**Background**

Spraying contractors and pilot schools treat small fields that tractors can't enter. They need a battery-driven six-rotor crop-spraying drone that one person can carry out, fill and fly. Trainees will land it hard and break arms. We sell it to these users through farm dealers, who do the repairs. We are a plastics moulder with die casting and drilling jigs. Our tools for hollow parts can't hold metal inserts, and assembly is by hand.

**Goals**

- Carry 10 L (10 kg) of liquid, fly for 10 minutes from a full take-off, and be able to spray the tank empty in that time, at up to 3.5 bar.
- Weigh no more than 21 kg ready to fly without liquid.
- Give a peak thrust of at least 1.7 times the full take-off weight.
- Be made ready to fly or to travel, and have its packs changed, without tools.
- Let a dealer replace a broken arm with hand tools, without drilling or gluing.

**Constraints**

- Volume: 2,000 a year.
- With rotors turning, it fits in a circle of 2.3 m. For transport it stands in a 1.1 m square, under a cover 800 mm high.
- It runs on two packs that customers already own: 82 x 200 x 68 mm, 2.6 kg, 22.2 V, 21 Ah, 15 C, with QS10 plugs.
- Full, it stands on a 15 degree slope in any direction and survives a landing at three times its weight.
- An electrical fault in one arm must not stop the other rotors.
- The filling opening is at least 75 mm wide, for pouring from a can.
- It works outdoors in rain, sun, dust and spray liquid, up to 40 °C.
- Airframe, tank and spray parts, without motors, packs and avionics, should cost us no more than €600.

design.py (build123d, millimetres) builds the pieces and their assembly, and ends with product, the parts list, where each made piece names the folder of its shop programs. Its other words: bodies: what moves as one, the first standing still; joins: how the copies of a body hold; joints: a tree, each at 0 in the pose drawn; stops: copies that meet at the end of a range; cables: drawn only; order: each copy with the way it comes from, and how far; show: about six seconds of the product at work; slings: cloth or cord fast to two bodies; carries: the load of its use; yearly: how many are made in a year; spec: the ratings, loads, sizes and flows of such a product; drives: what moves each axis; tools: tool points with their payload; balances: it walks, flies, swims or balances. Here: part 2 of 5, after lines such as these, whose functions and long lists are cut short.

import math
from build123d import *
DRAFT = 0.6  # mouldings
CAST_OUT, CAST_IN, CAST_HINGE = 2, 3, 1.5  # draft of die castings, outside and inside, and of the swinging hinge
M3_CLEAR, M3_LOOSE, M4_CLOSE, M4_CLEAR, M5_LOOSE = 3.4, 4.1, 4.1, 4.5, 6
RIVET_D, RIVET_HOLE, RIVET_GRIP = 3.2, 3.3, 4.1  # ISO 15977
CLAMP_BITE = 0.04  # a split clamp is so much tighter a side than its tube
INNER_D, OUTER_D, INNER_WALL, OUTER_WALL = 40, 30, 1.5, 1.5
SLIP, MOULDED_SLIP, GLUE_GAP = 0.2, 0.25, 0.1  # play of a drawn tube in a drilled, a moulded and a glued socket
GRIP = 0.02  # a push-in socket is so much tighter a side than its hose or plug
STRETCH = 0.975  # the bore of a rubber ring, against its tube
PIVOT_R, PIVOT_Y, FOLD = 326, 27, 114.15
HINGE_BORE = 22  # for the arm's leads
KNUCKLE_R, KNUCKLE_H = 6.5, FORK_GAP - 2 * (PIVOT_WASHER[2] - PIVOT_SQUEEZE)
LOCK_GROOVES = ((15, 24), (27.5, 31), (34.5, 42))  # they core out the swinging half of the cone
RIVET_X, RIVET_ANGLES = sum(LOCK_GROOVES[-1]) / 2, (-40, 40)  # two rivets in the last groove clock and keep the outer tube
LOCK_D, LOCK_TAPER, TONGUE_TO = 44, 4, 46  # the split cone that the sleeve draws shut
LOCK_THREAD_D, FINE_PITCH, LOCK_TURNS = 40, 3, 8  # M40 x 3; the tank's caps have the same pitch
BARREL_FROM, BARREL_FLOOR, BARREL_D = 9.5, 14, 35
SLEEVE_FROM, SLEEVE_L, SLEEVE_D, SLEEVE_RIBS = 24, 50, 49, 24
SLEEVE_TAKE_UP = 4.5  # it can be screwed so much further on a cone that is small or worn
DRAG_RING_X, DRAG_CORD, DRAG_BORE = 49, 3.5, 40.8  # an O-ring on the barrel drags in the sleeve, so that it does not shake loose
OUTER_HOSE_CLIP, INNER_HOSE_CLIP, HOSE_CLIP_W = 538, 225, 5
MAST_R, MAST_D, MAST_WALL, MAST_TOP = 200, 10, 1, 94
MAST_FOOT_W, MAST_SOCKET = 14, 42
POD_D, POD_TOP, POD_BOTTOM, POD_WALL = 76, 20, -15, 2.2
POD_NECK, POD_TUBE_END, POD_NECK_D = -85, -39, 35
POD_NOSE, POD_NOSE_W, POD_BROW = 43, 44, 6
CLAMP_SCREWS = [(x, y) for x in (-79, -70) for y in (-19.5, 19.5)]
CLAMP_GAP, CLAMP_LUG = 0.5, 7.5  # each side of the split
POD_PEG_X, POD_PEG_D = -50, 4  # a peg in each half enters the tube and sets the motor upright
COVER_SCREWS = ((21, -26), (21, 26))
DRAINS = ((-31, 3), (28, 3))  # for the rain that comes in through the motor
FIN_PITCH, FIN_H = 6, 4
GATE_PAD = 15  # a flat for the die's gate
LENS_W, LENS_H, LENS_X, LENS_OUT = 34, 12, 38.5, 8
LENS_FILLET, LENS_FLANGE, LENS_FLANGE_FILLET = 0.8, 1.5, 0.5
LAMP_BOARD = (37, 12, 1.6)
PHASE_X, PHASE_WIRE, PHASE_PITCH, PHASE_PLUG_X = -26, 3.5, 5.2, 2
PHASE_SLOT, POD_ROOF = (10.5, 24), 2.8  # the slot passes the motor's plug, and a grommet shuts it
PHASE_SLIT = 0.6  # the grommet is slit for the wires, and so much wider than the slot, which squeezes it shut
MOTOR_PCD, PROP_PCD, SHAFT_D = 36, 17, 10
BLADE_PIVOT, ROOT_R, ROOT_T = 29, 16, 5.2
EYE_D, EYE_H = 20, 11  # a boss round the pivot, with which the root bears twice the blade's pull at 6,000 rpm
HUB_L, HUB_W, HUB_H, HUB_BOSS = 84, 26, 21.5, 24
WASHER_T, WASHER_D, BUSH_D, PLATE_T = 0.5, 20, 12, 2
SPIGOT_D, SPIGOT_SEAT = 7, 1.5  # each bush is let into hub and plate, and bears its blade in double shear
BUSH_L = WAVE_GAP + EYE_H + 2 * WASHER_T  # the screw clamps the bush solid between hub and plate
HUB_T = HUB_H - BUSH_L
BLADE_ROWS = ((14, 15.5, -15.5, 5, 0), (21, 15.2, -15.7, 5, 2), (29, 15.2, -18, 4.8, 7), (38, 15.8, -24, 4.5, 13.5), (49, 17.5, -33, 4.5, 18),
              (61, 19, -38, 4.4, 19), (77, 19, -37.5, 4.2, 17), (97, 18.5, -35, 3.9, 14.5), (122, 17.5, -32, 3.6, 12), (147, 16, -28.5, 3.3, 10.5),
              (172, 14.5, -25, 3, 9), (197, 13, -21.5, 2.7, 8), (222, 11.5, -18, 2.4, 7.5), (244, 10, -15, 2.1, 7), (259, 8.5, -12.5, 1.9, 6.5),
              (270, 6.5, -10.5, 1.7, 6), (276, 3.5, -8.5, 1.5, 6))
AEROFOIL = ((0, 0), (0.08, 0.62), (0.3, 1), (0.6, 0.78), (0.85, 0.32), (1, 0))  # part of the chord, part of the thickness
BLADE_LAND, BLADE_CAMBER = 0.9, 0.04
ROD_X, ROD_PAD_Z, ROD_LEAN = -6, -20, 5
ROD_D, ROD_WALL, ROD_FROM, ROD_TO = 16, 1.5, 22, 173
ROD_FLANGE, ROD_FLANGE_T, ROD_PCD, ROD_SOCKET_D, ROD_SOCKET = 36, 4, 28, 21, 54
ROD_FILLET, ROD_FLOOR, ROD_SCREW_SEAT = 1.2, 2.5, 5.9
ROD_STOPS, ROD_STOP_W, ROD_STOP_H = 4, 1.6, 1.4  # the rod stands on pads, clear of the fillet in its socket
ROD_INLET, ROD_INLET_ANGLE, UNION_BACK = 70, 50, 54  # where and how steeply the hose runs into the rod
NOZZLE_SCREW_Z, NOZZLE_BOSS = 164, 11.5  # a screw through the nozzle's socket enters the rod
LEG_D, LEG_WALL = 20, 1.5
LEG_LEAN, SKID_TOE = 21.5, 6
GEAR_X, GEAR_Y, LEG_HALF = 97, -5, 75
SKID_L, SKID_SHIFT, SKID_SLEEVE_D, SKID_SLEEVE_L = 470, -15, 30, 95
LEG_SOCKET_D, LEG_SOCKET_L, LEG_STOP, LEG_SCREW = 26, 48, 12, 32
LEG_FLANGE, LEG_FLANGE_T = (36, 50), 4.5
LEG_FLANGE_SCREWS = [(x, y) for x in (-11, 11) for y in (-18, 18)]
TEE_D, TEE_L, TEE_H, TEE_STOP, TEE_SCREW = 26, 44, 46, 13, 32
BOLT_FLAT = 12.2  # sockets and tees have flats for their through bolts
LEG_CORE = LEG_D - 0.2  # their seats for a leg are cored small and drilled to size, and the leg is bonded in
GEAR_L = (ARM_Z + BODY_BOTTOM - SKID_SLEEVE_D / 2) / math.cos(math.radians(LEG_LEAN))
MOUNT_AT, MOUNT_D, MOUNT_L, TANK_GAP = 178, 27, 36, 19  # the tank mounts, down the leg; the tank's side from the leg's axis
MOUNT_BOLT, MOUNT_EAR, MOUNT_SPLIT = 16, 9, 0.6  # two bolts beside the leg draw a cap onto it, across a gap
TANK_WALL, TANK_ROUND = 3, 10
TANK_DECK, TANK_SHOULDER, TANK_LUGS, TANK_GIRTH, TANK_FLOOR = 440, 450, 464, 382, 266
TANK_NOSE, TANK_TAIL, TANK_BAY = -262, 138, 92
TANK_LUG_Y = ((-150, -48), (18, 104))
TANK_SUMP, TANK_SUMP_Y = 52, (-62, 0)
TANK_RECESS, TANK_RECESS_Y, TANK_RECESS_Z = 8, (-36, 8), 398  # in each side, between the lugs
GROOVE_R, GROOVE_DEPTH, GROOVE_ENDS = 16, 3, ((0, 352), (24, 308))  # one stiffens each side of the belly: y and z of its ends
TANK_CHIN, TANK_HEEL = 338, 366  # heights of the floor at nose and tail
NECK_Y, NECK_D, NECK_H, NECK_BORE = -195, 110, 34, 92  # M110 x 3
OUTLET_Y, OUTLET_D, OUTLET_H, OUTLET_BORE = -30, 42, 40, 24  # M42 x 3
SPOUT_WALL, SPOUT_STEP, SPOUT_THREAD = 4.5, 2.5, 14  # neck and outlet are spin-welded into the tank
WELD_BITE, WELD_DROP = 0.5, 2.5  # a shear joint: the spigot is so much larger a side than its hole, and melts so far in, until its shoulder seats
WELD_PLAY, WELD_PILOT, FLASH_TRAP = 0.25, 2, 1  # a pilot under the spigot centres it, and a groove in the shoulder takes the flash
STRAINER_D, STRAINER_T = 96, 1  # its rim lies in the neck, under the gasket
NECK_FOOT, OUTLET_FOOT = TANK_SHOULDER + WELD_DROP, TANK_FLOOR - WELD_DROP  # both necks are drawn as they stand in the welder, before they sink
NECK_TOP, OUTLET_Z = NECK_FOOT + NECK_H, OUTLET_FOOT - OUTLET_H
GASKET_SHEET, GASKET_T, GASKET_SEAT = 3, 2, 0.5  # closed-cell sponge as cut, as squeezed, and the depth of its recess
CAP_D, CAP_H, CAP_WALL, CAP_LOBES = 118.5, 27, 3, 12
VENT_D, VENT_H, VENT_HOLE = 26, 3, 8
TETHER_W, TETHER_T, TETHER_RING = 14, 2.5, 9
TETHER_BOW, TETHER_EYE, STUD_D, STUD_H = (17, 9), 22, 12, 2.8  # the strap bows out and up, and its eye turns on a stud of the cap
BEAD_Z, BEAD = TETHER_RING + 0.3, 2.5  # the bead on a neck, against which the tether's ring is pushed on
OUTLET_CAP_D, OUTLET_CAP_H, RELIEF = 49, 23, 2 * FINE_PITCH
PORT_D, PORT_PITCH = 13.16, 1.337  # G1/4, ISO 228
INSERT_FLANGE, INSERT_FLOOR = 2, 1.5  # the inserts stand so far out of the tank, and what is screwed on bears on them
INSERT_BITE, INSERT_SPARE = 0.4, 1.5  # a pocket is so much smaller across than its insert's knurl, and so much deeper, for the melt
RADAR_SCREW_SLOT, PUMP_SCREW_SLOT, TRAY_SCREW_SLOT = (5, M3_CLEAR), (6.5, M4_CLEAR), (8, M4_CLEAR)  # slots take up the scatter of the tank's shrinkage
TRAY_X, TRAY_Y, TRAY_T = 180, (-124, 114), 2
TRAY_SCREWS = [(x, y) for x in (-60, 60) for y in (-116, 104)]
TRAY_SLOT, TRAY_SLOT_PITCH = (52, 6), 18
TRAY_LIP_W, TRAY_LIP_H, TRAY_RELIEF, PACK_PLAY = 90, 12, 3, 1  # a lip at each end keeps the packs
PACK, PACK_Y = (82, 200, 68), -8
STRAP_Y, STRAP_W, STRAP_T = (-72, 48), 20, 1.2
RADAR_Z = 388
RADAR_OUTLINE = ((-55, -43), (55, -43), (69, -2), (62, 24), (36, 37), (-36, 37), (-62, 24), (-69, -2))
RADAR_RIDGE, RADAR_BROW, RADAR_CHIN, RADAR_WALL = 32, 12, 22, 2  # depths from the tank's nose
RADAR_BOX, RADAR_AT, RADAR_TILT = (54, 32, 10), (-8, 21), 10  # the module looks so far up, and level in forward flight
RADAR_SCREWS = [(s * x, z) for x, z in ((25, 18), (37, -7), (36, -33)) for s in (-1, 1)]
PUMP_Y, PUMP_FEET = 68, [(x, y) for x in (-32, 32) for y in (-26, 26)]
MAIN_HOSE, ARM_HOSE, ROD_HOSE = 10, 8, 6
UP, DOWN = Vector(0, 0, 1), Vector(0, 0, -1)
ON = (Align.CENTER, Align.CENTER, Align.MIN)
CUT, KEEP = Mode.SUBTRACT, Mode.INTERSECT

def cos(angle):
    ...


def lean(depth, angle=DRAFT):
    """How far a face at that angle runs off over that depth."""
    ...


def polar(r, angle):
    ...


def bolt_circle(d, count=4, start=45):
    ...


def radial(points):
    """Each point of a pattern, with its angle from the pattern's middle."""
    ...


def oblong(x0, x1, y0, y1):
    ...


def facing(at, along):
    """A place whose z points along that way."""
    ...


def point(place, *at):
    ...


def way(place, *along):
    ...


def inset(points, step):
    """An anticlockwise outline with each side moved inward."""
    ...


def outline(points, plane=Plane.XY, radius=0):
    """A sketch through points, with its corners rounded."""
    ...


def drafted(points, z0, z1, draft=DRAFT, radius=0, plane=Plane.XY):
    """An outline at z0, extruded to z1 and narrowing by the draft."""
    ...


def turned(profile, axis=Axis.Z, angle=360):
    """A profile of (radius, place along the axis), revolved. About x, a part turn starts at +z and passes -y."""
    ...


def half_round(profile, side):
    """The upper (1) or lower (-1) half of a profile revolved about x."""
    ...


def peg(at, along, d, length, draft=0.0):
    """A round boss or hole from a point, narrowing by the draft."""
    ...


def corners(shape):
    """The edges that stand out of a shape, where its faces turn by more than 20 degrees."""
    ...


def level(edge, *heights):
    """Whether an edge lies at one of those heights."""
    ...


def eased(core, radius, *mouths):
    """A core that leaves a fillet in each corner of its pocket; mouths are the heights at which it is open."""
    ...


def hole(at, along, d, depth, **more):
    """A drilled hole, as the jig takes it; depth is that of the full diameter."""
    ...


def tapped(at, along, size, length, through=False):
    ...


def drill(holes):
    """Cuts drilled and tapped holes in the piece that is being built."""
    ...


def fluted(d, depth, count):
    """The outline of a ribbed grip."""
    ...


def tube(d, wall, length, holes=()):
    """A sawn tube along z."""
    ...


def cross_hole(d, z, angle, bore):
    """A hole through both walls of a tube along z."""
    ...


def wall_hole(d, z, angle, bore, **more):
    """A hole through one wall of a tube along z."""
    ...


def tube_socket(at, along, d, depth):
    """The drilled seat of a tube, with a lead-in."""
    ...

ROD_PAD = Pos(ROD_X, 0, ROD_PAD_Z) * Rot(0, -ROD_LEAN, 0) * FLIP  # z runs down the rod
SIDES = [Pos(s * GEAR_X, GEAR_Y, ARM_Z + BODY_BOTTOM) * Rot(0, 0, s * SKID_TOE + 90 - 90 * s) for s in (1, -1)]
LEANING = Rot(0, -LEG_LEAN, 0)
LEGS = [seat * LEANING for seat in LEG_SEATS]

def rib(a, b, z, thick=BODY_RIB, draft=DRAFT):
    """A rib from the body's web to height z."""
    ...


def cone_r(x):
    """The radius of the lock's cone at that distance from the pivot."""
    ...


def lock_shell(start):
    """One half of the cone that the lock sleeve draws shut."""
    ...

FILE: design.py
BARREL_TO, THREAD_FROM = SLEEVE_FROM + SLEEVE_L, TONGUE_TO + 2 + RELIEF


def barrel_core():
    """The cored bore of the swinging hinge, which is drilled to size."""
    r = OUTER_D / 2 - 0.3
    return turned([(0, BARREL_TO), (r, BARREL_TO), (r - lean(BARREL_TO - BARREL_FLOOR, CAST_HINGE), BARREL_FLOOR), (HINGE_BORE / 2, BARREL_FLOOR - 1), (HINGE_BORE / 2 - 0.1, BARREL_FROM - 3), (0, BARREL_FROM - 3)], Axis.X)


RIVETS = [facing((RIVET_X, *polar(BARREL_D / 2, angle)), (0, *polar(1, angle))) for angle in RIVET_ANGLES]
SWING_HINGE_HOLES = [tube_socket((BARREL_TO, 0, 0), (-1, 0, 0), OUTER_D, BARREL_TO - BARREL_FLOOR),
                     *(hole(rivet.position, way(rivet, 0, 0, -1), RIVET_HOLE, 5) for rivet in RIVETS),
                     hole((0, PIVOT_Y, KNUCKLE_H / 2), DOWN, 5.1, KNUCKLE_H + 2)]


def make_swing_hinge(drilled=True):
    r = BARREL_D / 2
    with BuildPart() as hinge:
        add(Rot(180, 0, 0) * turned([(r - 1, BARREL_FROM + 1), (LOCK_D / 2, BARREL_FROM + 2), *lock_shell(0)[2:-1], (r - 1, TONGUE_TO + 0.3)], Axis.X, 180))
        add([turned([(r - 2, x0 + 0.4), (LOCK_D, x0 - 1), (LOCK_D, x1 + 1), (r - 2, x1 - 0.4)], Axis.X) for x0, x1 in LOCK_GROOVES], mode=CUT)
        for s in (-1, 1):  # the faces that shut on the tongue, with draft
            add(Solid.extrude(outline([(0, s * (r - 1)), (0, s * (r + 2.6)), (2.4, s * (r + 2.4)), (3, s * (r - 1))], Plane.YZ.offset(BARREL_FROM + 3)), (TONGUE_TO - BARREL_FROM - 6, 0, 0)))
            extrude(outline([(0, s * r), (lean(6, 1), s * (r + 6)), (-1, s * (r + 6)), (-1, s * r)], Plane.YZ), BARREL_TO, dir=(1, 0, 0), mode=CUT)
        add(turned([(0, BARREL_FROM + 0.5), (HINGE_BORE / 2 - 1, BARREL_FROM + 0.5), (r, BARREL_FROM + 1.2), (r, THREAD_FROM - 1.5),
                    (LOCK_THREAD_D / 2, THREAD_FROM), (LOCK_THREAD_D / 2, BARREL_TO - 1), (LOCK_THREAD_D / 2 - 1, BARREL_TO), (0, BARREL_TO)], Axis.X))
        webs = (((2.5, PIVOT_Y - 3.5), (BARREL_FROM + 3.5, 14.5)), ((2, PIVOT_Y + 4.2), (SLEEVE_FROM - 2.5, 17)))  # two walls carry the knuckle
        for s in (-1, 1):
            add([*(rib(a, b, s * KNUCKLE_H / 2, 3.4, CAST_HINGE) for a, b in webs), peg((0, PIVOT_Y, 0), (0, 0, s), 2 * KNUCKLE_R, KNUCKLE_H / 2, CAST_HINGE)])
        add([drafted([webs[0][0], webs[0][1], webs[1][1], webs[1][0]], 0, s * 1.3) for s in (-1, 1)])
        stop, clear = SLEEVE_FROM - SLEEVE_TAKE_UP, LOCK_D / 2 - 0.6
        add(turned([(clear, stop), (SLEEVE_D, stop - 1.5), (SLEEVE_D, SLEEVE_FROM - 0.5), (clear, SLEEVE_FROM - 0.5)], Axis.X), mode=CUT)  # room for the sleeve's mouth
        add([barrel_core(), *(peg((0, PIVOT_Y, 0), (0, 0, s), 4, KNUCKLE_H / 2, -CAST_HINGE) for s in (-1, 1))], mode=CUT)
        if drilled:
            drill(SWING_HINGE_HOLES)
    return hinge.part


SLEEVE_THREAD = THREAD_FROM + 0.5 - SLEEVE_FROM


def sleeve_core():
    """The cone, the O-ring's bore, and a bore at the thread's minor diameter."""
    r, run = (LOCK_THREAD_D - FINE_PITCH) / 2, lean(SLEEVE_L - SLEEVE_THREAD) / 2
    cone_end = (LOCK_D - DRAG_BORE) / 2 / lean(1, LOCK_TAPER)
    return turned([(0, 0), (LOCK_D / 2 + 0.6, 0), (cone_r(SLEEVE_FROM + 0.8), 0.8), (DRAG_BORE / 2, cone_end), (DRAG_BORE / 2 - lean(SLEEVE_THREAD - cone_end), SLEEVE_THREAD),
                   (r + run, SLEEVE_THREAD + 1.3), (r - run, SLEEVE_L), (0, SLEEVE_L)])


def make_lock_sleeve(threaded=True):
    r, grip = SLEEVE_D / 2, SLEEVE_L - 16
    with BuildPart() as sleeve:
        add(drafted(fluted(SLEEVE_D + 2, 1, SLEEVE_RIBS), 0, grip, 1.6))
        add(turned([(0, 0), (r - 1, 0), (r - 1.2, SLEEVE_L - 9), (LOCK_THREAD_D / 2 + 1.8, SLEEVE_L), (0, SLEEVE_L)]))
        add(sleeve_core(), mode=CUT)
        if threaded:
            Hole(LOCK_THREAD_D / 2)
    return sleeve.part


def hose_drop(d):
    """From a tube's axis to the hose that hangs under it."""
    return d / 2 + 7 + ARM_HOSE / 2


def hose_clip(d):
    with BuildPart() as clip:
        with BuildSketch():
            Circle(d / 2 + 1.8)
            with Locations((0, -hose_drop(d))):
                Circle(ARM_HOSE / 2 + 2)
                Rectangle(3, 12, align=(Align.CENTER, Align.MIN))
                Circle(ARM_HOSE / 2 + 0.4, mode=CUT)
            Circle(STRETCH * d / 2, mode=CUT)
        extrude(amount=HOSE_CLIP_W / 2, both=True)
    return clip.part


def make_inner_hose_clip():
    return hose_clip(INNER_D)


def make_outer_hose_clip():
    return hose_clip(OUTER_D)


MAST_FLOOR, MAST_LUG, MAST_LUG_X = INNER_D / 2 + 4, 5, -INNER_D / 2 - 7
MAST_FOOT_HOLES = [hole((MAST_LUG_X, MAST_LUG, 0), (0, -1, 0), M3_CLEAR, 2 * MAST_LUG + 2)]


def mast_core():
    return peg((0, MAST_FLOOR, 0), (0, 1, 0), MAST_D + GLUE_GAP, MAST_SOCKET - MAST_FLOOR, -DRAFT)


def make_mast_foot(drilled=True):
    """A slit collar about z, with the mast's socket along y."""
    r, half = INNER_D / 2, MAST_FOOT_W / 2
    with BuildPart() as foot:
        for s in (-1, 1):
            add([peg((0, 0, 0), (0, 0, s), INNER_D + 6, half, 1), drafted(oblong(MAST_LUG_X - 4.5, -r, -MAST_LUG, MAST_LUG), 0, s * half, radius=1.5)])
        add(peg((0, r, 0), (0, 1, 0), MAST_FOOT_W + 0.6, MAST_SOCKET - r))
        for s in (-1, 1):
            add([peg((0, 0, 0), (0, 0, s), INNER_D, half + 1, -DRAFT), drafted(oblong(MAST_LUG_X - 6, 2 - r, -0.7, 0.7), 0, s * half, -DRAFT)], mode=CUT)
        add(mast_core(), mode=CUT)
        if drilled:
            drill(MAST_FOOT_HOLES)
    return foot.part


def make_mast():
    return tube(MAST_D, MAST_WALL, MAST_TOP - MAST_FLOOR)


# ---------------------------------------------------------------- Motor pods
def phase_slot(over, z0, z1):
    """The slot for the phase wires, or a shape that is so much larger all round."""
    x, y = (size / 2 + over for size in PHASE_SLOT)
    return drafted(oblong(PHASE_X - x, PHASE_X + x, -y, y), z0, z1, CAST_IN, 3 + over)


PHASES = [k * PHASE_PITCH for k in (-1, 0, 1)]


def make_phase_grommet():
    """It is slipped over the motor's wires from one end, behind their plug, and pushed into the mount from below."""
    seat = POD_TOP - POD_ROOF
    with BuildPart() as piece:
        add([phase_slot(PHASE_SLIT / 2, seat, POD_TOP), phase_slot(0.8, seat - 1.2, seat)])
        with Locations(*((PHASE_X, y, POD_TOP) for y in PHASES)):
            Hole(STRETCH * PHASE_WIRE / 2)
        extrude(outline(oblong(PHASE_X - PHASE_SLIT / 2, PHASE_X + PHASE_SLIT / 2, PHASES[0], PHASE_SLOT[1])), POD_TOP, dir=UP, mode=CUT)
    return piece.part


def pod_room(side):
    """All that the die's core forms in the upper (1) or lower (-1) half of a pod."""
    depth = POD_TOP - POD_ROOF if side > 0 else POD_BOTTOM + 2.5
    r, nose = OUTER_D / 2 - CLAMP_BITE, POD_NOSE_W / 2 - POD_WALL
    with BuildPart() as room:
        add(peg((0, 0, 0), (0, 0, side), POD_D - 2 * POD_WALL, abs(depth), CAST_IN))
        chamfer(room.edges().sort_by(Axis.Z)[-1 if side > 0 else 0], 1)
        add(drafted(oblong(20, POD_NOSE - POD_WALL, -nose, nose), 0, POD_BROW - POD_WALL if side > 0 else depth, CAST_IN, 1.5))
        add(half_round([(0, POD_NECK - 4), (r, POD_NECK - 3), (r, POD_TUBE_END), (r - 4, POD_TUBE_END + 1), (r - 4, -25), (0, -25)], side))
        add(peg((POD_PEG_X, 0, side * (r + 0.5)), (0, 0, -side), POD_PEG_D, OUTER_WALL + 1.2, CAST_OUT), mode=CUT)
        add([peg((*p, depth + side), (0, 0, -side), 8.4, abs(depth) + 1, CAST_IN) for p in COVER_SCREWS], mode=CUT)
        extrude(outline([(POD_NECK - 5, 0), (-41, 0), (-42, side * CLAMP_GAP), (POD_NECK - 5, side * CLAMP_GAP)], Plane.XZ), 30, both=True)  # the clamp's gap
        if side < 0:  # the lamp's window
            add(drafted(oblong(LENS_X, POD_NOSE + 3, -LENS_W / 2 - 0.6, LENS_W / 2 + 0.6), 0, -LENS_H, CAST_OUT))
        else:  # room for the motor's shaft, screws and phase wires
            under = POD_TOP - 3
            add([peg((0, 0, under), UP, 20, 3, 2 * CAST_IN), *(peg((*p, under), UP, M4_CLEAR + 0.5, 3, 5) for p in bolt_circle(MOTOR_PCD))])
            add(phase_slot(0, under, POD_TOP))
    return room.part


def pod_half(side):
    height = POD_TOP if side > 0 else POD_BOTTOM
    r = POD_NECK_D / 2
    (x0, y), _, (x1, _), _ = CLAMP_SCREWS
    with BuildPart() as half:
        add(peg((0, 0, 0), (0, 0, side), POD_D, abs(height), CAST_OUT))
        chamfer(half.edges().sort_by(Axis.Z)[-1 if side > 0 else 0], 0.8 if side > 0 else 2)
        add(drafted(oblong(15, POD_NOSE, -POD_NOSE_W / 2, POD_NOSE_W / 2), 0, POD_BROW if side > 0 else height + 0.3, CAST_OUT, 3))
        ribs = [corner for x in range(-60, -40, 5) for corner in ((r, x - 1.2), (r + 1.6, x - 0.7), (r + 1.6, x + 0.7), (r, x + 1.2))]
        add(half_round([(0, POD_NECK - 1), (r - 4, POD_NECK - 1), (r, POD_NECK), *ribs, (r, -35), (r - 4, -31), (0, -31)], side))
        add(drafted(oblong(x0 - 4.4, x1 + 4.4, y - 4, 4 - y), 0, side * CLAMP_LUG, CAST_OUT, 3))
        add(drafted(oblong(-GATE_PAD / 2, GATE_PAD / 2, 0, POD_D / 2), 0, side * 2, 0))
        add(pod_room(side), mode=CUT)
    return half.part


MOUNT_HOLES = [*(hole((*p, CLAMP_LUG), DOWN, M3_CLEAR, CLAMP_LUG + 1) for p in CLAMP_SCREWS), *(tapped((*p, 0), UP, 3, 8) for p in COVER_SCREWS)]


def make_motor_mount(drilled=True):
    with BuildPart() as mount:
        add(pod_half(1))
        if drilled:
            drill(MOUNT_HOLES)
    return mount.part


COVER_HOLES = [*(tapped((*p, -CLAMP_GAP), DOWN, 3, CLAMP_LUG, through=True) for p in CLAMP_SCREWS),
               *(hole((*p, 0), DOWN, M3_CLEAR, 2 - POD_BOTTOM) for p in COVER_SCREWS),
               *(hole((*p, POD_BOTTOM + 3), DOWN, 2.5, 5) for p in DRAINS),
               *(tapped(point(ROD_PAD, *p, 0), way(ROD_PAD, 0, 0, -1), 3, 9, through=True) for p in bolt_circle(ROD_PCD))]


def make_finned_cover(drilled=True):
    with BuildPart() as cover:
        add(pod_half(-1))
        root = POD_BOTTOM + 1
        with BuildPart():  # cooling fins round the nozzle rod's pad
            fins = []
            for k in range(-5, 6):
                y = k * FIN_PITCH
                reach = math.sqrt((POD_D / 2 - 4) ** 2 - y * y)
                clear = math.sqrt(max((ROD_FLANGE / 2 + 3) ** 2 - (abs(y) - 1) ** 2, 0))
                for x0, x1 in ((-reach, ROD_X - clear), (ROD_X + clear, reach)) if clear else ((-reach, reach if abs(y) < 20 else 14),):
                    if x1 - x0 > 4:
                        fins.append(drafted(oblong(x0, x1, y - 1.2, y + 1.2), root, POD_BOTTOM - FIN_H, 4))
            add(fins)
        with BuildPart():  # the pad: a rim and four bosses
            add(peg((ROD_X, 0, root), DOWN, ROD_FLANGE + 1, 10, 4))
            add(peg((ROD_X, 0, POD_BOTTOM), DOWN, ROD_FLANGE - 6, 10, -6), mode=CUT)
            add([peg((ROD_X + x, y, root), DOWN, 8, 10, 4) for x, y in bolt_circle(ROD_PCD)])
            with Locations(ROD_PAD):
                Box(60, 60, 20, align=ON, mode=CUT)
        if drilled:
            drill(COVER_HOLES)
    return cover.part


LENS_HALF = LENS_W / 2, LENS_H / 2 - 0.1


def lens_room():
    w, h = LENS_HALF
    return eased(drafted(oblong(1.6 - w, w - 1.6, 1.6 - h, h - 1.6), 0, LENS_OUT - 1.8, 2, 1.2), LENS_FILLET, 0)


def make_lamp_lens():
    w, h = LENS_HALF
    with BuildPart() as lens:
        add(drafted(oblong(-w, w, -h, h), 0, LENS_OUT, 2, 2.5))
        chamfer(lens.faces().sort_by(Axis.Z)[-1].edges(), 1.2)
        add(drafted(oblong(-w - 1.6, w + 1.6, -h - 1.6, h + 1.6), 0, LENS_FLANGE, 2, 1))  # flange behind the window
        fillet([edge for edge in lens.edges() if level(edge, LENS_FLANGE) and edge not in corners(lens.part)], LENS_FLANGE_FILLET)
        add(drafted(oblong(-w - 2, w + 2, -h - 0.2, h + 2), 0, LENS_OUT, 2), mode=KEEP)  # it is narrow over the pod's floor
        add(lens_room(), mode=CUT)
    return lens.part


def make_lamp_board():
    with BuildPart() as board:
        Box(*LAMP_BOARD, align=ON)
    return board.part


# ---------------------------------------------------------------- Propellers
HUB_PIVOTS = ((-BLADE_PIVOT, 0), (BLADE_PIVOT, 0))


def make_hub():
    with BuildPart() as hub:
        with BuildSketch():
            SlotOverall(HUB_L, HUB_W)
        extrude(amount=HUB_T)
        Cylinder(HUB_BOSS / 2, HUB_H, align=ON)  # ends the blades' swing
        Hole(SHAFT_D / 2)  # on the motor's pilot
        with Locations(*bolt_circle(PROP_PCD)):
            Hole(M3_CLEAR / 2)
        with Locations(*((*p, HUB_T) for p in HUB_PIVOTS)):
            CounterBoreHole(5 / 2, SPIGOT_D / 2, SPIGOT_SEAT)  # M5
    return hub.part


def make_hub_plate():
    with BuildPart() as plate:
        with BuildSketch():
            SlotOverall(HUB_L, HUB_W)
            with Locations(*bolt_circle(PROP_PCD)):
                Circle(M3_CLEAR / 2, mode=CUT)
            with Locations(*HUB_PIVOTS):
                Circle(SPIGOT_D / 2, mode=CUT)
        extrude(amount=PLATE_T)
    return plate.part


BUSH_BORE, BUSH_PLAY, BUSH_CHAMFER = 5.1, 0.06, 0.3  # it runs in a reamed eye
SPIGOT_PLAY, SPIGOT_LOW, SPIGOT_HIGH = 0.08, SPIGOT_SEAT - 0.1, PLATE_T - 0.2


def make_blade_bush():
    r, spigot, top, c = (BUSH_D - BUSH_PLAY) / 2, (SPIGOT_D - SPIGOT_PLAY) / 2, BUSH_L + SPIGOT_HIGH, BUSH_CHAMFER
    with BuildPart() as bush:
        add(turned([(0, -SPIGOT_LOW), (spigot - c, -SPIGOT_LOW), (spigot, c - SPIGOT_LOW), (spigot, 0), (r, 0), (r, BUSH_L), (spigot, BUSH_L), (spigot, top - c), (spigot - c, top), (0, top)]))
        Hole(BUSH_BORE / 2)
    return bush.part


def camber_line(row, hand):
    """Points across a blade from its leading edge to its trailing edge, each with the half thickness there."""
    x, lead, trail, thick, pitch = row
    shaped = min(pitch / 18, 1) if x < 60 else 1  # the root is a plain bar
    line = []
    for part, full in AEROFOIL:
        y = lead + (trail - lead) * part
        rise = y * math.tan(math.radians(pitch)) + shaped * BLADE_CAMBER * (lead - trail) * 4 * part * (1 - part)
        line.append((Vector(x, hand * y, rise), (thick - shaped * (thick - BLADE_LAND) * (1 - full)) / 2))
    return line


EYE_CORE, EYE_HOLES = BUSH_D - 0.5, [hole((0, 0, EYE_H / 2), DOWN, BUSH_D - 0.2, EYE_H + 2, ream=BUSH_D)]


def blade(hand, reamed=True):
    """A blade along x from its pivot. Blades are paired by weight, and each propeller is balanced on its hub."""
    sections = []
    for row in BLADE_ROWS:
        back, face = ([p + UP * (s * half) for p, half in camber_line(row, hand)] for s in (1, -1))
        sections.append(Wire([Edge.make_spline(back), Edge.make_line(back[-1], face[-1]), Edge.make_spline(face[::-1]), Edge.make_line(face[0], back[0])]))
    with BuildPart() as piece:
        with BuildSketch() as root:
            Circle(ROOT_R)
            Rectangle(BLADE_ROWS[0][0] + 2, 2 * ROOT_R, align=(Align.MIN, Align.CENTER))
        extrude(root.sketch, ROOT_T / 2, both=True)
        Cylinder(EYE_D / 2, EYE_H)
        fillet([e for e in piece.edges().filter_by(GeomType.CIRCLE) if e.radius < ROOT_R - 1 and abs(e.arc_center.Z) < EYE_H / 2 - 1], 0.5)
        Hole((BUSH_D if reamed else EYE_CORE) / 2)
        add(Solid.make_loft(sections))
    return piece.part


def make_blade_ccw(reamed=True):
    return blade(1, reamed)


def make_blade_cw(reamed=True):
    return blade(-1, reamed)


# ---------------------------------------------------------------- Nozzle rods
def rod_mount_pocket():
    return eased(peg((0, 0, 0), UP, ROD_D, ROD_FROM - ROD_STOP_H - ROD_FLOOR, 1), ROD_FILLET, 0)


def make_rod_mount():
    r, floor = ROD_SOCKET_D / 2, ROD_FROM - ROD_STOP_H
    with BuildPart() as mount:
        add(turned([(0, 0), (ROD_FLANGE / 2, 0), (ROD_FLANGE / 2 - 0.1, ROD_FLANGE_T), (r + 0.4, ROD_FLANGE_T), (r - 0.2, ROD_SOCKET - 2), (r - 1, ROD_SOCKET), (0, ROD_SOCKET)]))
        fillet(mount.edges().filter_by(GeomType.CIRCLE).group_by(Axis.Z)[1].sort_by(SortBy.RADIUS)[0], ROD_FILLET)
        add([eased(peg((0, 0, floor), UP, ROD_D + GLUE_GAP, ROD_SOCKET - floor, -DRAFT), ROD_FILLET, ROD_SOCKET), rod_mount_pocket()], mode=CUT)
        with PolarLocations(0, ROD_STOPS, 45):
            add(drafted(oblong(ROD_D / 2 - 3, ROD_D / 2 + 1, -ROD_STOP_W / 2, ROD_STOP_W / 2), floor - 0.5, ROD_FROM, 2))
        add([peg((*p, ROD_FLANGE_T), UP, ROD_SCREW_SEAT, ROD_FILLET, -2) for p in bolt_circle(ROD_PCD)], mode=CUT)  # the screws' heads sit flat beside the fillet
        with Locations(*bolt_circle(ROD_PCD)):
            Hole(M3_CLEAR / 2)
    return mount.part


INLET = Pos(0, 0, ROD_INLET) * Rot(0, ROD_INLET_ANGLE, 0)
ROD_HOLES = [hole(point(Pos(0, 0, -ROD_FROM) * INLET, 0, 0, -ROD_D), way(INLET, 0, 0, 1), ROD_HOSE + 2, ROD_D - 2), wall_hole(ROD_D, NOZZLE_SCREW_Z - ROD_FROM, 180, 3.1)]


def make_nozzle_rod():
    return tube(ROD_D, ROD_WALL, ROD_TO - ROD_FROM, ROD_HOLES)


# ---------------------------------------------------------------- Landing gear
LEG_L = GEAR_L - LEG_STOP - TEE_STOP
LEG_HOLES = [cross_hole(LEG_D, GEAR_L - TEE_STOP - LEG_SCREW, 90, M4_CLOSE), cross_hole(LEG_D, TEE_SCREW - TEE_STOP, 0, M4_CLOSE)]
SKID_HOLES = [cross_hole(LEG_D, SKID_L / 2 - SKID_SHIFT + y, 0, M4_CLOSE) for y in (-LEG_HALF, LEG_HALF)]


def make_leg():
    return tube(LEG_D, LEG_WALL, LEG_L, LEG_HOLES)


def make_skid():
    return tube(LEG_D, LEG_WALL, SKID_L, SKID_HOLES)


FLANGE = LEANING.inverse()  # the body's underside, in a leg's frame

LEG_SOCKET_HOLES = [tube_socket((0, 0, -LEG_SOCKET_L), UP, LEG_D, LEG_SOCKET_L - LEG_STOP),
                    *(hole(point(FLANGE, *p, 0), way(FLANGE, 0, 0, -1), M4_CLEAR, LEG_FLANGE_T + 1) for p in LEG_FLANGE_SCREWS),
                    hole((0, BOLT_FLAT, -LEG_SCREW), (0, -1, 0), M4_CLEAR, LEG_SOCKET_D + 2)]


def make_leg_socket(drilled=True):
    x, y = LEG_FLANGE[0] / 2 * cos(LEG_LEAN), LEG_FLANGE[1] / 2
    with BuildPart() as socket:
        add(drafted(oblong(-x - 2, x, -y, y), 8, -14, DRAFT, 5))
        with Locations(FLANGE * Pos(0, 0, -LEG_FLANGE_T)):
            Box(80, 80, LEG_FLANGE_T, align=ON, mode=KEEP)
        add(peg((0, 0, -LEG_SOCKET_L), UP, LEG_SOCKET_D - 2 * lean(LEG_SOCKET_L - LEG_SCREW), LEG_SOCKET_L + 8, -DRAFT))
        with Locations(FLANGE):
            Box(80, 80, 20, align=ON, mode=CUT)
        flat = BOLT_FLAT + lean(6)
        add([Rot(0, 0, turn) * drafted(oblong(-8, 8, flat, flat + 4), 6 - LEG_SCREW, -LEG_SOCKET_L, -DRAFT) for turn in (0, 180)], mode=CUT)
        add([peg((0, 0, -LEG_SOCKET_L), UP, LEG_CORE, LEG_SOCKET_L - LEG_STOP, DRAFT), peg((0, 0, -LEG_STOP), UP, LEG_D - 1.8, 20, DRAFT)], mode=CUT)
        if drilled:
            drill(LEG_SOCKET_HOLES)
    return socket.part


def tee_cores():
    """The skid's bore from each end, and the leg's from above."""
    return [peg((0, 0, 0), (0, s, 0), LEG_D + MOULDED_SLIP, TEE_L / 2, -DRAFT) for s in (1, -1)] + [
        peg((0, 0, TEE_H), DOWN, LEG_CORE, TEE_H - TEE_STOP, DRAFT) + peg((0, 0, TEE_STOP), DOWN, LEG_D - 2.4, TEE_STOP - 3, 1)]


TEE_HOLES = [tube_socket((0, 0, TEE_H), DOWN, LEG_D, TEE_H - TEE_STOP)]


def make_skid_tee(drilled=True):
    with BuildPart() as tee:
        add(peg((0, -TEE_L / 2, 0), (0, 1, 0), TEE_D, TEE_L))
        add(peg((0, 0, 2), UP, TEE_D - 0.4, TEE_H - 2))
        chamfer([e for e in tee.edges().filter_by(GeomType.CIRCLE) if abs(e.arc_center.Y) > TEE_L / 2 - 1 or e.arc_center.Z > TEE_H - 1], 1)
        add(tee_cores(), mode=CUT)
        add([peg((0, 0, z), (s, 0, 0), M4_CLEAR, TEE_D) + peg((s * BOLT_FLAT, 0, z), (s, 0, 0), 9.5, 2, -5) for z in (0, TEE_SCREW) for s in (-1, 1)], mode=CUT)
        if drilled:
            drill(TEE_HOLES)
    return tee.part


def make_skid_sleeve():
    with BuildPart() as sleeve:
        Cylinder(SKID_SLEEVE_D / 2, SKID_SLEEVE_L, align=ON)
        fillet(sleeve.edges().filter_by(GeomType.CIRCLE), 3.5)
        Cylinder(STRETCH * LEG_D / 2, SKID_SLEEVE_L - 6, align=ON, mode=CUT)
    return sleeve.part


MOUNT_FACE = TANK_GAP - INSERT_FLANGE


def mount_half(depth, block):
    """Half a clamp on a leg along z, with a boss of that depth along x for each bolt."""
    r = MOUNT_D / 2
    with BuildPart() as half:
        Cylinder(r, MOUNT_L)
        add(drafted(oblong(-MOUNT_D, MOUNT_D, -MOUNT_L / 2, MOUNT_L / 2), MOUNT_SPLIT, MOUNT_D, 2, plane=Plane.YZ), mode=KEEP)
        add(drafted(oblong(-MOUNT_BOLT - 7.5, MOUNT_BOLT + 7.5, -9, 9), MOUNT_SPLIT, MOUNT_SPLIT + 3, 2, 6, Plane.YZ))
        add([peg((MOUNT_SPLIT, y, 0), (1, 0, 0), 12.5, depth - MOUNT_SPLIT, 1) for y in (-MOUNT_BOLT, MOUNT_BOLT)])
        if block:
            add(drafted(oblong(-r - 0.5, r + 0.5, -15, 15), MOUNT_SPLIT, depth - 0.5, 1, 3, Plane.YZ))
            with BuildPart(mode=CUT):  # cored from the tank's side
                add(drafted(oblong(2.5 - r, r - 2.5, -12, 12), depth, 6, 1, 1.5, Plane.YZ))
                Cylinder(r - 0.6, MOUNT_L, mode=CUT)
        else:
            add(drafted(oblong(-MOUNT_BOLT, MOUNT_BOLT, -2, 2), MOUNT_SPLIT, depth - 0.5, 2, plane=Plane.YZ))
        Cylinder(LEG_D / 2 - CLAMP_BITE, 2 * MOUNT_L, mode=CUT)
        add([peg((0, y, 0), (1, 0, 0), M5_LOOSE, depth, -DRAFT) for y in (-MOUNT_BOLT, MOUNT_BOLT)], mode=CUT)
    return half.part


def make_tank_mount():
    """The saddle between a leg and two of the tank's inserts."""
    return mount_half(MOUNT_FACE, block=True)


def make_mount_cap():
    return mount_half(MOUNT_EAR, block=False)


# ---------------------------------------------------------------- Tank
def through(a, b, c):
    """The plane through three points, facing away from the middle of the tank."""
    a, b, c = map(Vector, (a, b, c))
    normal = (b - a).cross(c - a).normalized()
    return a, normal if normal.dot(a - Vector(0, -40, TANK_GIRTH)) > 0 else -normal


def faceted(planes, under, inner=None):
    """The room behind planes of (point, normal) and their mirror images, with its edges rounded; with an inner plane, the right side only."""
    with BuildPart() as block:
        with Locations((0, 0, TANK_GIRTH)):
            Box(800, 800, 800)
        for at, normal in planes + [inner] * bool(inner):
            at, normal = Vector(at), Vector(normal).normalized()
            for s in (1, -1) if abs(normal.X) > 1e-6 and not inner else (1,):
                n = Vector(s * normal.X, normal.Y, normal.Z)
                split(bisect_by=Plane(origin=Vector(s * at.X, at.Y, at.Z) - n * TANK_ROUND, z_dir=n), keep=Keep.BOTTOM)
        offset(amount=TANK_ROUND - under, kind=Kind.ARC)
    return block.part


TANK_SIDE = point(SIDES[0] * LEANING, -TANK_GAP, 0, 0), way(SIDES[0] * LEANING, 1, 0, 0)


def girth(y, z=TANK_GIRTH, side=TANK_SIDE):
    """The point of the tank's right side at y and z."""
    at, n = side
    return Vector(at.X - ((y - at.Y) * n.Y + (z - at.Z) * n.Z) / n.X, y, z)


TANK_BELLY = through((0, TANK_SUMP_Y[1], TANK_FLOOR), (1, TANK_SUMP_Y[1], TANK_FLOOR), (0, TANK_TAIL, TANK_HEEL))
BELLY = Plane(origin=(0, PUMP_Y, TANK_FLOOR + (TANK_HEEL - TANK_FLOOR) * (PUMP_Y - TANK_SUMP_Y[1]) / (TANK_TAIL - TANK_SUMP_Y[1])), x_dir=(-1, 0, 0), z_dir=TANK_BELLY[1]).location


def tank_form(under=0.0):
    """The tank's outside, or the face that lies so far under it."""
    cheek, hip, nose_corner, tail_corner = girth(-135), girth(108), Vector(78, TANK_NOSE, TANK_GIRTH), Vector(112, TANK_TAIL, TANK_GIRTH)
    front_corner, bilge = through(cheek, nose_corner, nose_corner + Vector(-20, 12, 60)), through(cheek - UP * 6, hip - UP * 6, (TANK_SUMP, TANK_SUMP_Y[0], TANK_FLOOR))
    nose = (0, TANK_NOSE, TANK_GIRTH), (0, -1, 0)

    def behind(plane, step):
        return Vector(plane[0]) - Vector(plane[1]).normalized() * step, plane[1]

    hull = faceted([((0, 0, TANK_DECK), UP), TANK_SIDE, front_corner, nose, through(hip, tail_corner, tail_corner + Vector(-14, -6, 60)), ((0, TANK_TAIL, TANK_GIRTH), (0, 1, 0)),
                    ((0, 0, TANK_FLOOR), DOWN), TANK_BELLY, through((0, TANK_SUMP_Y[0], TANK_FLOOR), (1, TANK_SUMP_Y[0], TANK_FLOOR), (0, TANK_NOSE, TANK_CHIN)),
                    bilge, through(cheek, nose_corner, (66, TANK_NOSE, TANK_CHIN)),
                    through(cheek - UP * 6, (66, TANK_NOSE, TANK_CHIN + 4), (TANK_SUMP - 8, TANK_SUMP_Y[0], TANK_FLOOR))], under)
    sunk = (0, 0, TANK_DECK - 36), DOWN
    shoulder = faceted([((0, 0, TANK_SHOULDER), UP), sunk, behind(TANK_SIDE, 9), behind(front_corner, 3), behind(nose, 2), ((0, TRAY_Y[0] - 4, TANK_DECK), (0, 1, 0.6))], under)
    lugs = []
    for y0, y1 in TANK_LUG_Y:  # four lugs keep the packs in their bay
        lug = faceted([((0, 0, TANK_LUGS), UP), behind(sunk, 2), behind(TANK_SIDE, 3), behind(front_corner, 1), ((0, y0, TANK_DECK), (0, -1, 0.5)), ((0, y1, TANK_DECK), (0, 1, 0.5))], under, ((TANK_BAY, 0, TANK_DECK), (-1, 0, 0.5)))
        lugs += [lug, mirror(lug, Plane.YZ, mode=Mode.PRIVATE)]
    (y0, y1), (floor, out) = TANK_RECESS_Y, behind(TANK_SIDE, TANK_RECESS)
    recess = faceted([((0, 0, TANK_LUGS + 40), UP), ((0, 0, TANK_RECESS_Z), DOWN), ((0, y0, TANK_RECESS_Z), (0, -1, -0.25)), ((0, y1, TANK_RECESS_Z), (0, 1, -0.25))], -under, (floor, -out))
    a, b = (girth(y, z, bilge) + bilge[1] * (GROOVE_R - GROOVE_DEPTH) for y, z in GROOVE_ENDS)
    r, long = GROOVE_R + under, (b - a).length
    with BuildPart() as groove:
        with BuildSketch(Plane.XZ):
            SlotCenterToCenter(long, 2 * r, rotation=90)
            split(bisect_by=Plane.YZ)
        revolve(axis=Axis.Z)
    hollows = [recess, Plane(origin=(a + b) / 2, x_dir=bilge[1], z_dir=b - a) * groove.part]
    with BuildPart() as form:
        add([hull, shoulder, *lugs])
        add([*hollows, *(mirror(shape, Plane.YZ, mode=Mode.PRIVATE) for shape in hollows)], mode=CUT)
    return form.part


MOUNTS = [leg * Pos(0, 0, -MOUNT_AT) for leg in LEGS]
RADAR = Pos(0, TANK_NOSE, RADAR_Z) * Rot(90, 0, 0)  # z forward, y up
# Places of the tank's blind inserts, on its skin, with z outward
M5_INSERTS = [mount * Pos(-TANK_GAP, y, 0) * Rot(0, 90, 0) for mount in MOUNTS for y in (-MOUNT_BOLT, MOUNT_BOLT)]
M4_INSERTS = [Pos(*p, TANK_DECK) for p in TRAY_SCREWS] + [BELLY * Pos(*p, 0) for p in PUMP_FEET]
M3_INSERTS = [RADAR * Pos(*p, 0) for p in RADAR_SCREWS]
INSERTS = {3: M3_INSERTS, 4: M4_INSERTS, 5: M5_INSERTS}
INSERT_BODY = {3: (7, 8), 4: (8, 10), 5: (10, 11)}  # across the knurl, and depth in the tank
TANK_HOLES = [hole(at, along, d - 2 * SPOUT_STEP, TANK_WALL + 2, countersink=d - 2 * (SPOUT_STEP - WELD_BITE))
              for at, along, d in (((0, NECK_Y, TANK_SHOULDER), DOWN, NECK_D), ((0, OUTLET_Y, TANK_FLOOR), UP, OUTLET_D))]


def insert_room(size, cover=0.0):
    """An insert's pocket under the tank's skin, with so much plastic round it."""
    d, depth = INSERT_BODY[size]
    with BuildPart() as room:
        Cylinder((d - INSERT_BITE) / 2 + cover, depth + INSERT_SPARE + cover, align=(Align.CENTER, Align.CENTER, Align.MAX))
        if cover:
            fillet(room.edges().filter_by(GeomType.CIRCLE).sort_by(Axis.Z)[0], cover)
    return room.part


def insert_rooms(cover=0.0):
    return [place * insert_room(size, cover) for size, places in INSERTS.items() for place in places]


def make_tank(drilled=True):
    outside, inside, bosses, pockets = tank_form(), tank_form(TANK_WALL), insert_rooms(TANK_WALL), insert_rooms()
    with BuildPart() as tank:
        add(outside)
        add(inside, mode=CUT)
        add(bosses)  # the wall closes over each insert's pocket
        add(pockets, mode=CUT)
        if drilled:
            drill(TANK_HOLES)
    return tank.part


SPOUT_TIP = -WELD_DROP - WELD_PILOT


def spout_core(d, high, bore):
    r = d / 2 - SPOUT_WALL
    return turned([(0, SPOUT_TIP), (r + 0.3, SPOUT_TIP), (r - 0.15, high - TANK_WALL), (bore / 2, high - TANK_WALL), (bore / 2, high - STRAINER_T), (0, high - STRAINER_T)])


def spout(d, high, bore, mouth, threaded):
    """A threaded neck as it is made, with its shoulder on z = 0, a weld spigot for the tank's wall under it and a lip for the gasket."""
    r, spigot, guide = d / 2, d / 2 - SPOUT_STEP + WELD_BITE, d / 2 - SPOUT_STEP - WELD_PLAY
    with BuildPart() as piece:
        add(turned([(0, SPOUT_TIP), (guide - 0.1, SPOUT_TIP), (guide, guide - spigot - WELD_DROP), (spigot, -WELD_DROP), (spigot + lean(WELD_DROP + FLASH_TRAP, 1), FLASH_TRAP), (spigot + FLASH_TRAP, FLASH_TRAP),
                    (spigot + FLASH_TRAP + 0.1, 0), (r + 0.1, 0), (r + lean(high - BEAD_Z), BEAD_Z), (r + BEAD, BEAD_Z),
                    (r + BEAD - 0.1, BEAD_Z + 1.8), (r + lean(high - BEAD_Z - 1.8), BEAD_Z + 1.8), (r, high - 1), (r - 1, high), (0, high)]))
        with PolarLocations(0, 4, 45):  # notches in the bead for the welder's driver
            add(drafted(oblong(r + 0.6, r + BEAD + 2, -4, 4), BEAD_Z, BEAD_Z + 2, -5), mode=CUT)
        add([spout_core(d, high, bore), peg((0, 0, high), DOWN, mouth, STRAINER_T)], mode=CUT)
        if threaded:
            add(turned([(r, high), (r + 1, high), (r + 1, high - SPOUT_THREAD - RELIEF), (r, high - SPOUT_THREAD - RELIEF)]), mode=CUT)
    return piece.part


FILLER_NECK, OUTLET_NECK = (NECK_D, NECK_H, NECK_BORE), (OUTLET_D, OUTLET_H, OUTLET_BORE)


def make_filler_neck(threaded=True):
    return spout(*FILLER_NECK, STRAINER_D + 0.8, threaded)


def make_outlet_neck(threaded=True):
    return spout(*OUTLET_NECK, OUTLET_BORE, threaded)


def cap_bore(d, depth):
    """A cap's wall from its mouth to its floor, as moulded: a skirt that clears the neck, then the thread's minor diameter."""
    r, run, skirt = (d - FINE_PITCH) / 2, lean(SPOUT_THREAD) / 2, depth - GASKET_T - SPOUT_THREAD
    return [(d / 2 + 0.7, 0), (d / 2 + 0.5, skirt), (r + run, skirt + 1.5), (r - run, depth)]


def cap_thread(d, depth):
    """What the lathe takes from that wall: the thread, and its relief at the floor."""
    return [(0, 0), (d / 2, 0), (d / 2, depth - RELIEF), (d / 2 + 0.2, depth - RELIEF), (d / 2 + 0.2, depth - GASKET_SEAT), (0, depth - GASKET_SEAT)]


CAP_DEPTH = CAP_H - CAP_WALL


def filler_cap_room():
    return turned([(0, 0), *cap_bore(NECK_D, CAP_DEPTH), (VENT_D / 2 - 2, CAP_DEPTH), (VENT_D / 2 - 2.5, CAP_DEPTH + VENT_H), (0, CAP_DEPTH + VENT_H)])


def make_filler_cap(threaded=True):
    r = NECK_D / 2
    with BuildPart() as cap:
        add(drafted(fluted(CAP_D, 1.8, CAP_LOBES), 0, CAP_H - 3, 1))
        add(turned([(0, 0), (r + 2.7, 0), (r + 2.4, CAP_H - 1.5), (r + 1, CAP_H), (VENT_D / 2 + 1, CAP_H), (VENT_D / 2, CAP_H + VENT_H), (0, CAP_H + VENT_H)]))
        add(peg((0, 0, CAP_H + VENT_H), UP, STUD_D, STUD_H, 1))
        with PolarLocations(0, 4, 45):  # four sunk panels
            add(Rot(0, 0, -38) * turned([(19, CAP_H - 0.8), (r - 7, CAP_H - 0.8), (r - 6, CAP_H), (18, CAP_H)], angle=76), mode=CUT)
        add(filler_cap_room(), mode=CUT)
        Hole(VENT_HOLE / 2)
        if threaded:
            add(turned(cap_thread(NECK_D, CAP_DEPTH)), mode=CUT)
    return cap.part


def gasket(d, bore):
    with BuildPart() as ring:
        with BuildSketch():
            Circle(d / 2)
            Circle(bore / 2, mode=CUT)
        extrude(amount=GASKET_SHEET)
    return ring.part


FILLER_GASKET, OUTLET_GASKET = (NECK_D - 2.5, NECK_BORE), (OUTLET_D - 2.5, OUTLET_BORE)  # their rims hold them in the caps


def make_filler_gasket():
    return gasket(*FILLER_GASKET)


def make_outlet_gasket():
    return gasket(*OUTLET_GASKET)


CAP_Z = NECK_TOP + GASKET_T + CAP_WALL - CAP_H
RING_Z = NECK_FOOT + BEAD_Z - TETHER_RING
TETHER_PIN = (-CAP_D / 2 - 6, TETHER_RING / 2)  # y and z from the foot of the ring
TETHER_EARS, TETHER_BORE = TETHER_W / 2 + 0.3, NECK_D + 2 * (lean(NECK_H - BEAD_Z) - GRIP)
TETHER_RING_HOLES = [hole((-TETHER_EARS - 3, *TETHER_PIN), (1, 0, 0), M3_CLEAR, 2 * TETHER_EARS + 8)]


def make_tether_ring(drilled=True):
    r = TETHER_BORE / 2
    with BuildPart() as ring:
        add(peg((0, 0, 0), UP, 2 * r + 7, TETHER_RING, 1))
        add([drafted(oblong(x - 1.5, x + 1.5, TETHER_PIN[0] - 4.5, -r), 0, TETHER_RING, 1, 1) for x in (-TETHER_EARS - 1.5, TETHER_EARS + 1.5)])
        add(peg((0, 0, TETHER_RING), DOWN, TETHER_BORE, TETHER_RING, 1), mode=CUT)  # tapered like the neck
        if drilled:
            drill(TETHER_RING_HOLES)
    return ring.part


TETHER_Z = CAP_Z + CAP_H + VENT_H - RING_Z


def make_tether():
    """A strap from the ring's pin, in a bow over the cap, to its stud; it stays slack until the cap is off."""
    (y, z), (out, up), level = TETHER_PIN, TETHER_BOW, TETHER_Z + TETHER_T / 2
    with BuildPart() as strap:
        with BuildSketch(Plane.YZ):
            with BuildLine():
                FilletPolyline((y, z), (y - out, z + 8), (y - out, level + up), (-42, level + up), (-20, level), (0, level), radius=14)
            trace(line_width=TETHER_T)
        extrude(amount=TETHER_W / 2, both=True)
        add([peg((-TETHER_W / 2, y, z), (1, 0, 0), 8, TETHER_W), peg((0, 0, TETHER_Z), UP, TETHER_EYE, TETHER_T)])
        add([peg((-TETHER_W / 2, y, z), (1, 0, 0), M3_CLEAR, TETHER_W), tether_eye()], mode=CUT)
    return strap.part


def tether_eye():
    return peg((0, 0, TETHER_Z), UP, STUD_D + 0.4, TETHER_T)


OUTLET_FLOOR, PORT_L = 3, 8
PORT_Z, OUTLET_DEPTH = OUTLET_FLOOR - PORT_L, OUTLET_CAP_H - OUTLET_FLOOR
OUTLET_CAP_HOLES = [hole((0, 0, PORT_Z), UP, 11.8, PORT_L + 6, tap=PORT_D, pitch=PORT_PITCH, tap_depth=PORT_L + 3)]


def outlet_cap_room():
    wall = [(r, OUTLET_CAP_H - z) for r, z in reversed(cap_bore(OUTLET_D, OUTLET_DEPTH))]
    return turned([(0, PORT_Z), (5.3, PORT_Z), (5.5, OUTLET_FLOOR), *wall, (0, OUTLET_CAP_H)])


def make_outlet_cap(threaded=True):
    r = OUTLET_D / 2
    with BuildPart() as cap:
        add(drafted(fluted(OUTLET_CAP_D, 0.8, 16), OUTLET_CAP_H, 3, 1))
        add(turned([(0, PORT_Z), (9.2, PORT_Z), (9.5, 0), (r + 1, 0), (r + 2.2, 1.5), (r + 2.5, OUTLET_CAP_H), (0, OUTLET_CAP_H)]))
        add(outlet_cap_room(), mode=CUT)
        if threaded:
            add(turned([(max(x, r - 2), OUTLET_CAP_H - z) for x, z in cap_thread(OUTLET_D, OUTLET_DEPTH)]), mode=CUT)
            drill(OUTLET_CAP_HOLES)
    return cap.part


TRAY_Z = TANK_DECK + INSERT_FLANGE
TRAY_ROUND, TRAY_SLOT_X, TRAY_SLOT_ANGLE = 8, 41, 25
TRAY_SLOTS = [(s * TRAY_SLOT_X, PACK_Y + k * TRAY_SLOT_PITCH, s * TRAY_SLOT_ANGLE) for s in (-1, 1) for k in range(-4, 5)]  # x, y and angle
STRAP_X, STRAP_NOTCH = PACK[0] + 1.2, STRAP_W + 4  # the straps lie in notches
TRAY_LIPS = [(s, PACK_Y + s * (PACK[1] / 2 + PACK_PLAY - TRAY_T)) for s in (-1, 1)]  # the way each lies, and where its bend begins


def make_battery_tray():
    with BuildPart() as tray:
        with BuildSketch():
            with Locations((0, sum(TRAY_Y) / 2)):
                RectangleRounded(TRAY_X, TRAY_Y[1] - TRAY_Y[0], TRAY_ROUND)
            with Locations(*(Location((x, y), angle) for x, y, angle in TRAY_SLOTS)):
                SlotOverall(*TRAY_SLOT, mode=CUT)
            with Locations(*((s * TRAY_X / 2, y) for s in (-1, 1) for y in STRAP_Y)):
                Rectangle(TRAY_X - 2 * STRAP_X, STRAP_NOTCH, mode=CUT)
            with Locations(*(Location((x, y), angle) for x, y, angle in radial(TRAY_SCREWS))):
                SlotOverall(*TRAY_SCREW_SLOT, mode=CUT)
            for s, y in TRAY_LIPS:
                with Locations((0, y + s * 20)):
                    Rectangle(TRAY_LIP_W + 2 * TRAY_RELIEF, 40, mode=CUT)
                with Locations((0, y)), GridLocations(TRAY_LIP_W + TRAY_RELIEF, 0, 2, 1):
                    Circle(TRAY_RELIEF / 2, mode=CUT)
        extrude(amount=TRAY_T)
        for s, y in TRAY_LIPS:
            with BuildSketch(Plane.YZ):
                with Locations((y, 2 * TRAY_T)):
                    Circle(2 * TRAY_T)
                    Circle(TRAY_T, mode=CUT)
                    Rectangle(2 * TRAY_T, 2 * TRAY_T, align=(Align.MIN if s > 0 else Align.MAX, Align.MAX), mode=KEEP)
                with Locations((y + s * 1.5 * TRAY_T, 2 * TRAY_T)):
                    Rectangle(TRAY_T, TRAY_LIP_H - 2 * TRAY_T, align=(Align.CENTER, Align.MIN))
            extrude(amount=TRAY_LIP_W / 2, both=True)
    return tray.part


RADAR_SEAT, RADAR_WELL, RADAR_NOTCH, RADAR_GAP = 4.3, 10.6, 6, 0.7  # the housing sits on the tank's inserts, with its rim clear of the tank


def radar_roof(under=0.0):
    """All that lies under the housing's two facets, which meet at a ridge."""
    low, high = RADAR_OUTLINE[0][1], RADAR_OUTLINE[4][1]
    roof = [(low - 5, -1), (high + 5, -1), (high + 5, RADAR_BROW - lean(5, 28) - 1.14 * under), (0, RADAR_RIDGE - 1.1 * under), (low - 5, RADAR_CHIN - 1 - under)]
    return Solid.extrude(outline(roof, Plane.YZ.offset(-80)), (160, 0, 0))


def radar_form(under=0.0):
    """The radar housing's outside, or the face that lies so far under it."""
    with BuildPart() as form:
        add(drafted(inset(list(RADAR_OUTLINE), under), 0, RADAR_RIDGE + 1, 6, 14 - under))
        add(radar_roof(under), mode=KEEP)
    return form.solid()


RADAR_AIM = Pos(0, *RADAR_AT) * Rot(-RADAR_TILT, 0, 0)  # the module's face in the housing


def radar_notch():
    return drafted(oblong(-RADAR_NOTCH / 2, RADAR_NOTCH / 2, RADAR_OUTLINE[0][1] - 2, RADAR_OUTLINE[0][1] + 5), 0, RADAR_NOTCH, 4)  # for the lead


def radar_wells(d):
    """The screw wells, which stand on the tank's inserts."""
    return [peg((*p, INSERT_FLANGE - RADAR_GAP), UP, d, RADAR_RIDGE, -1) for p in RADAR_SCREWS]
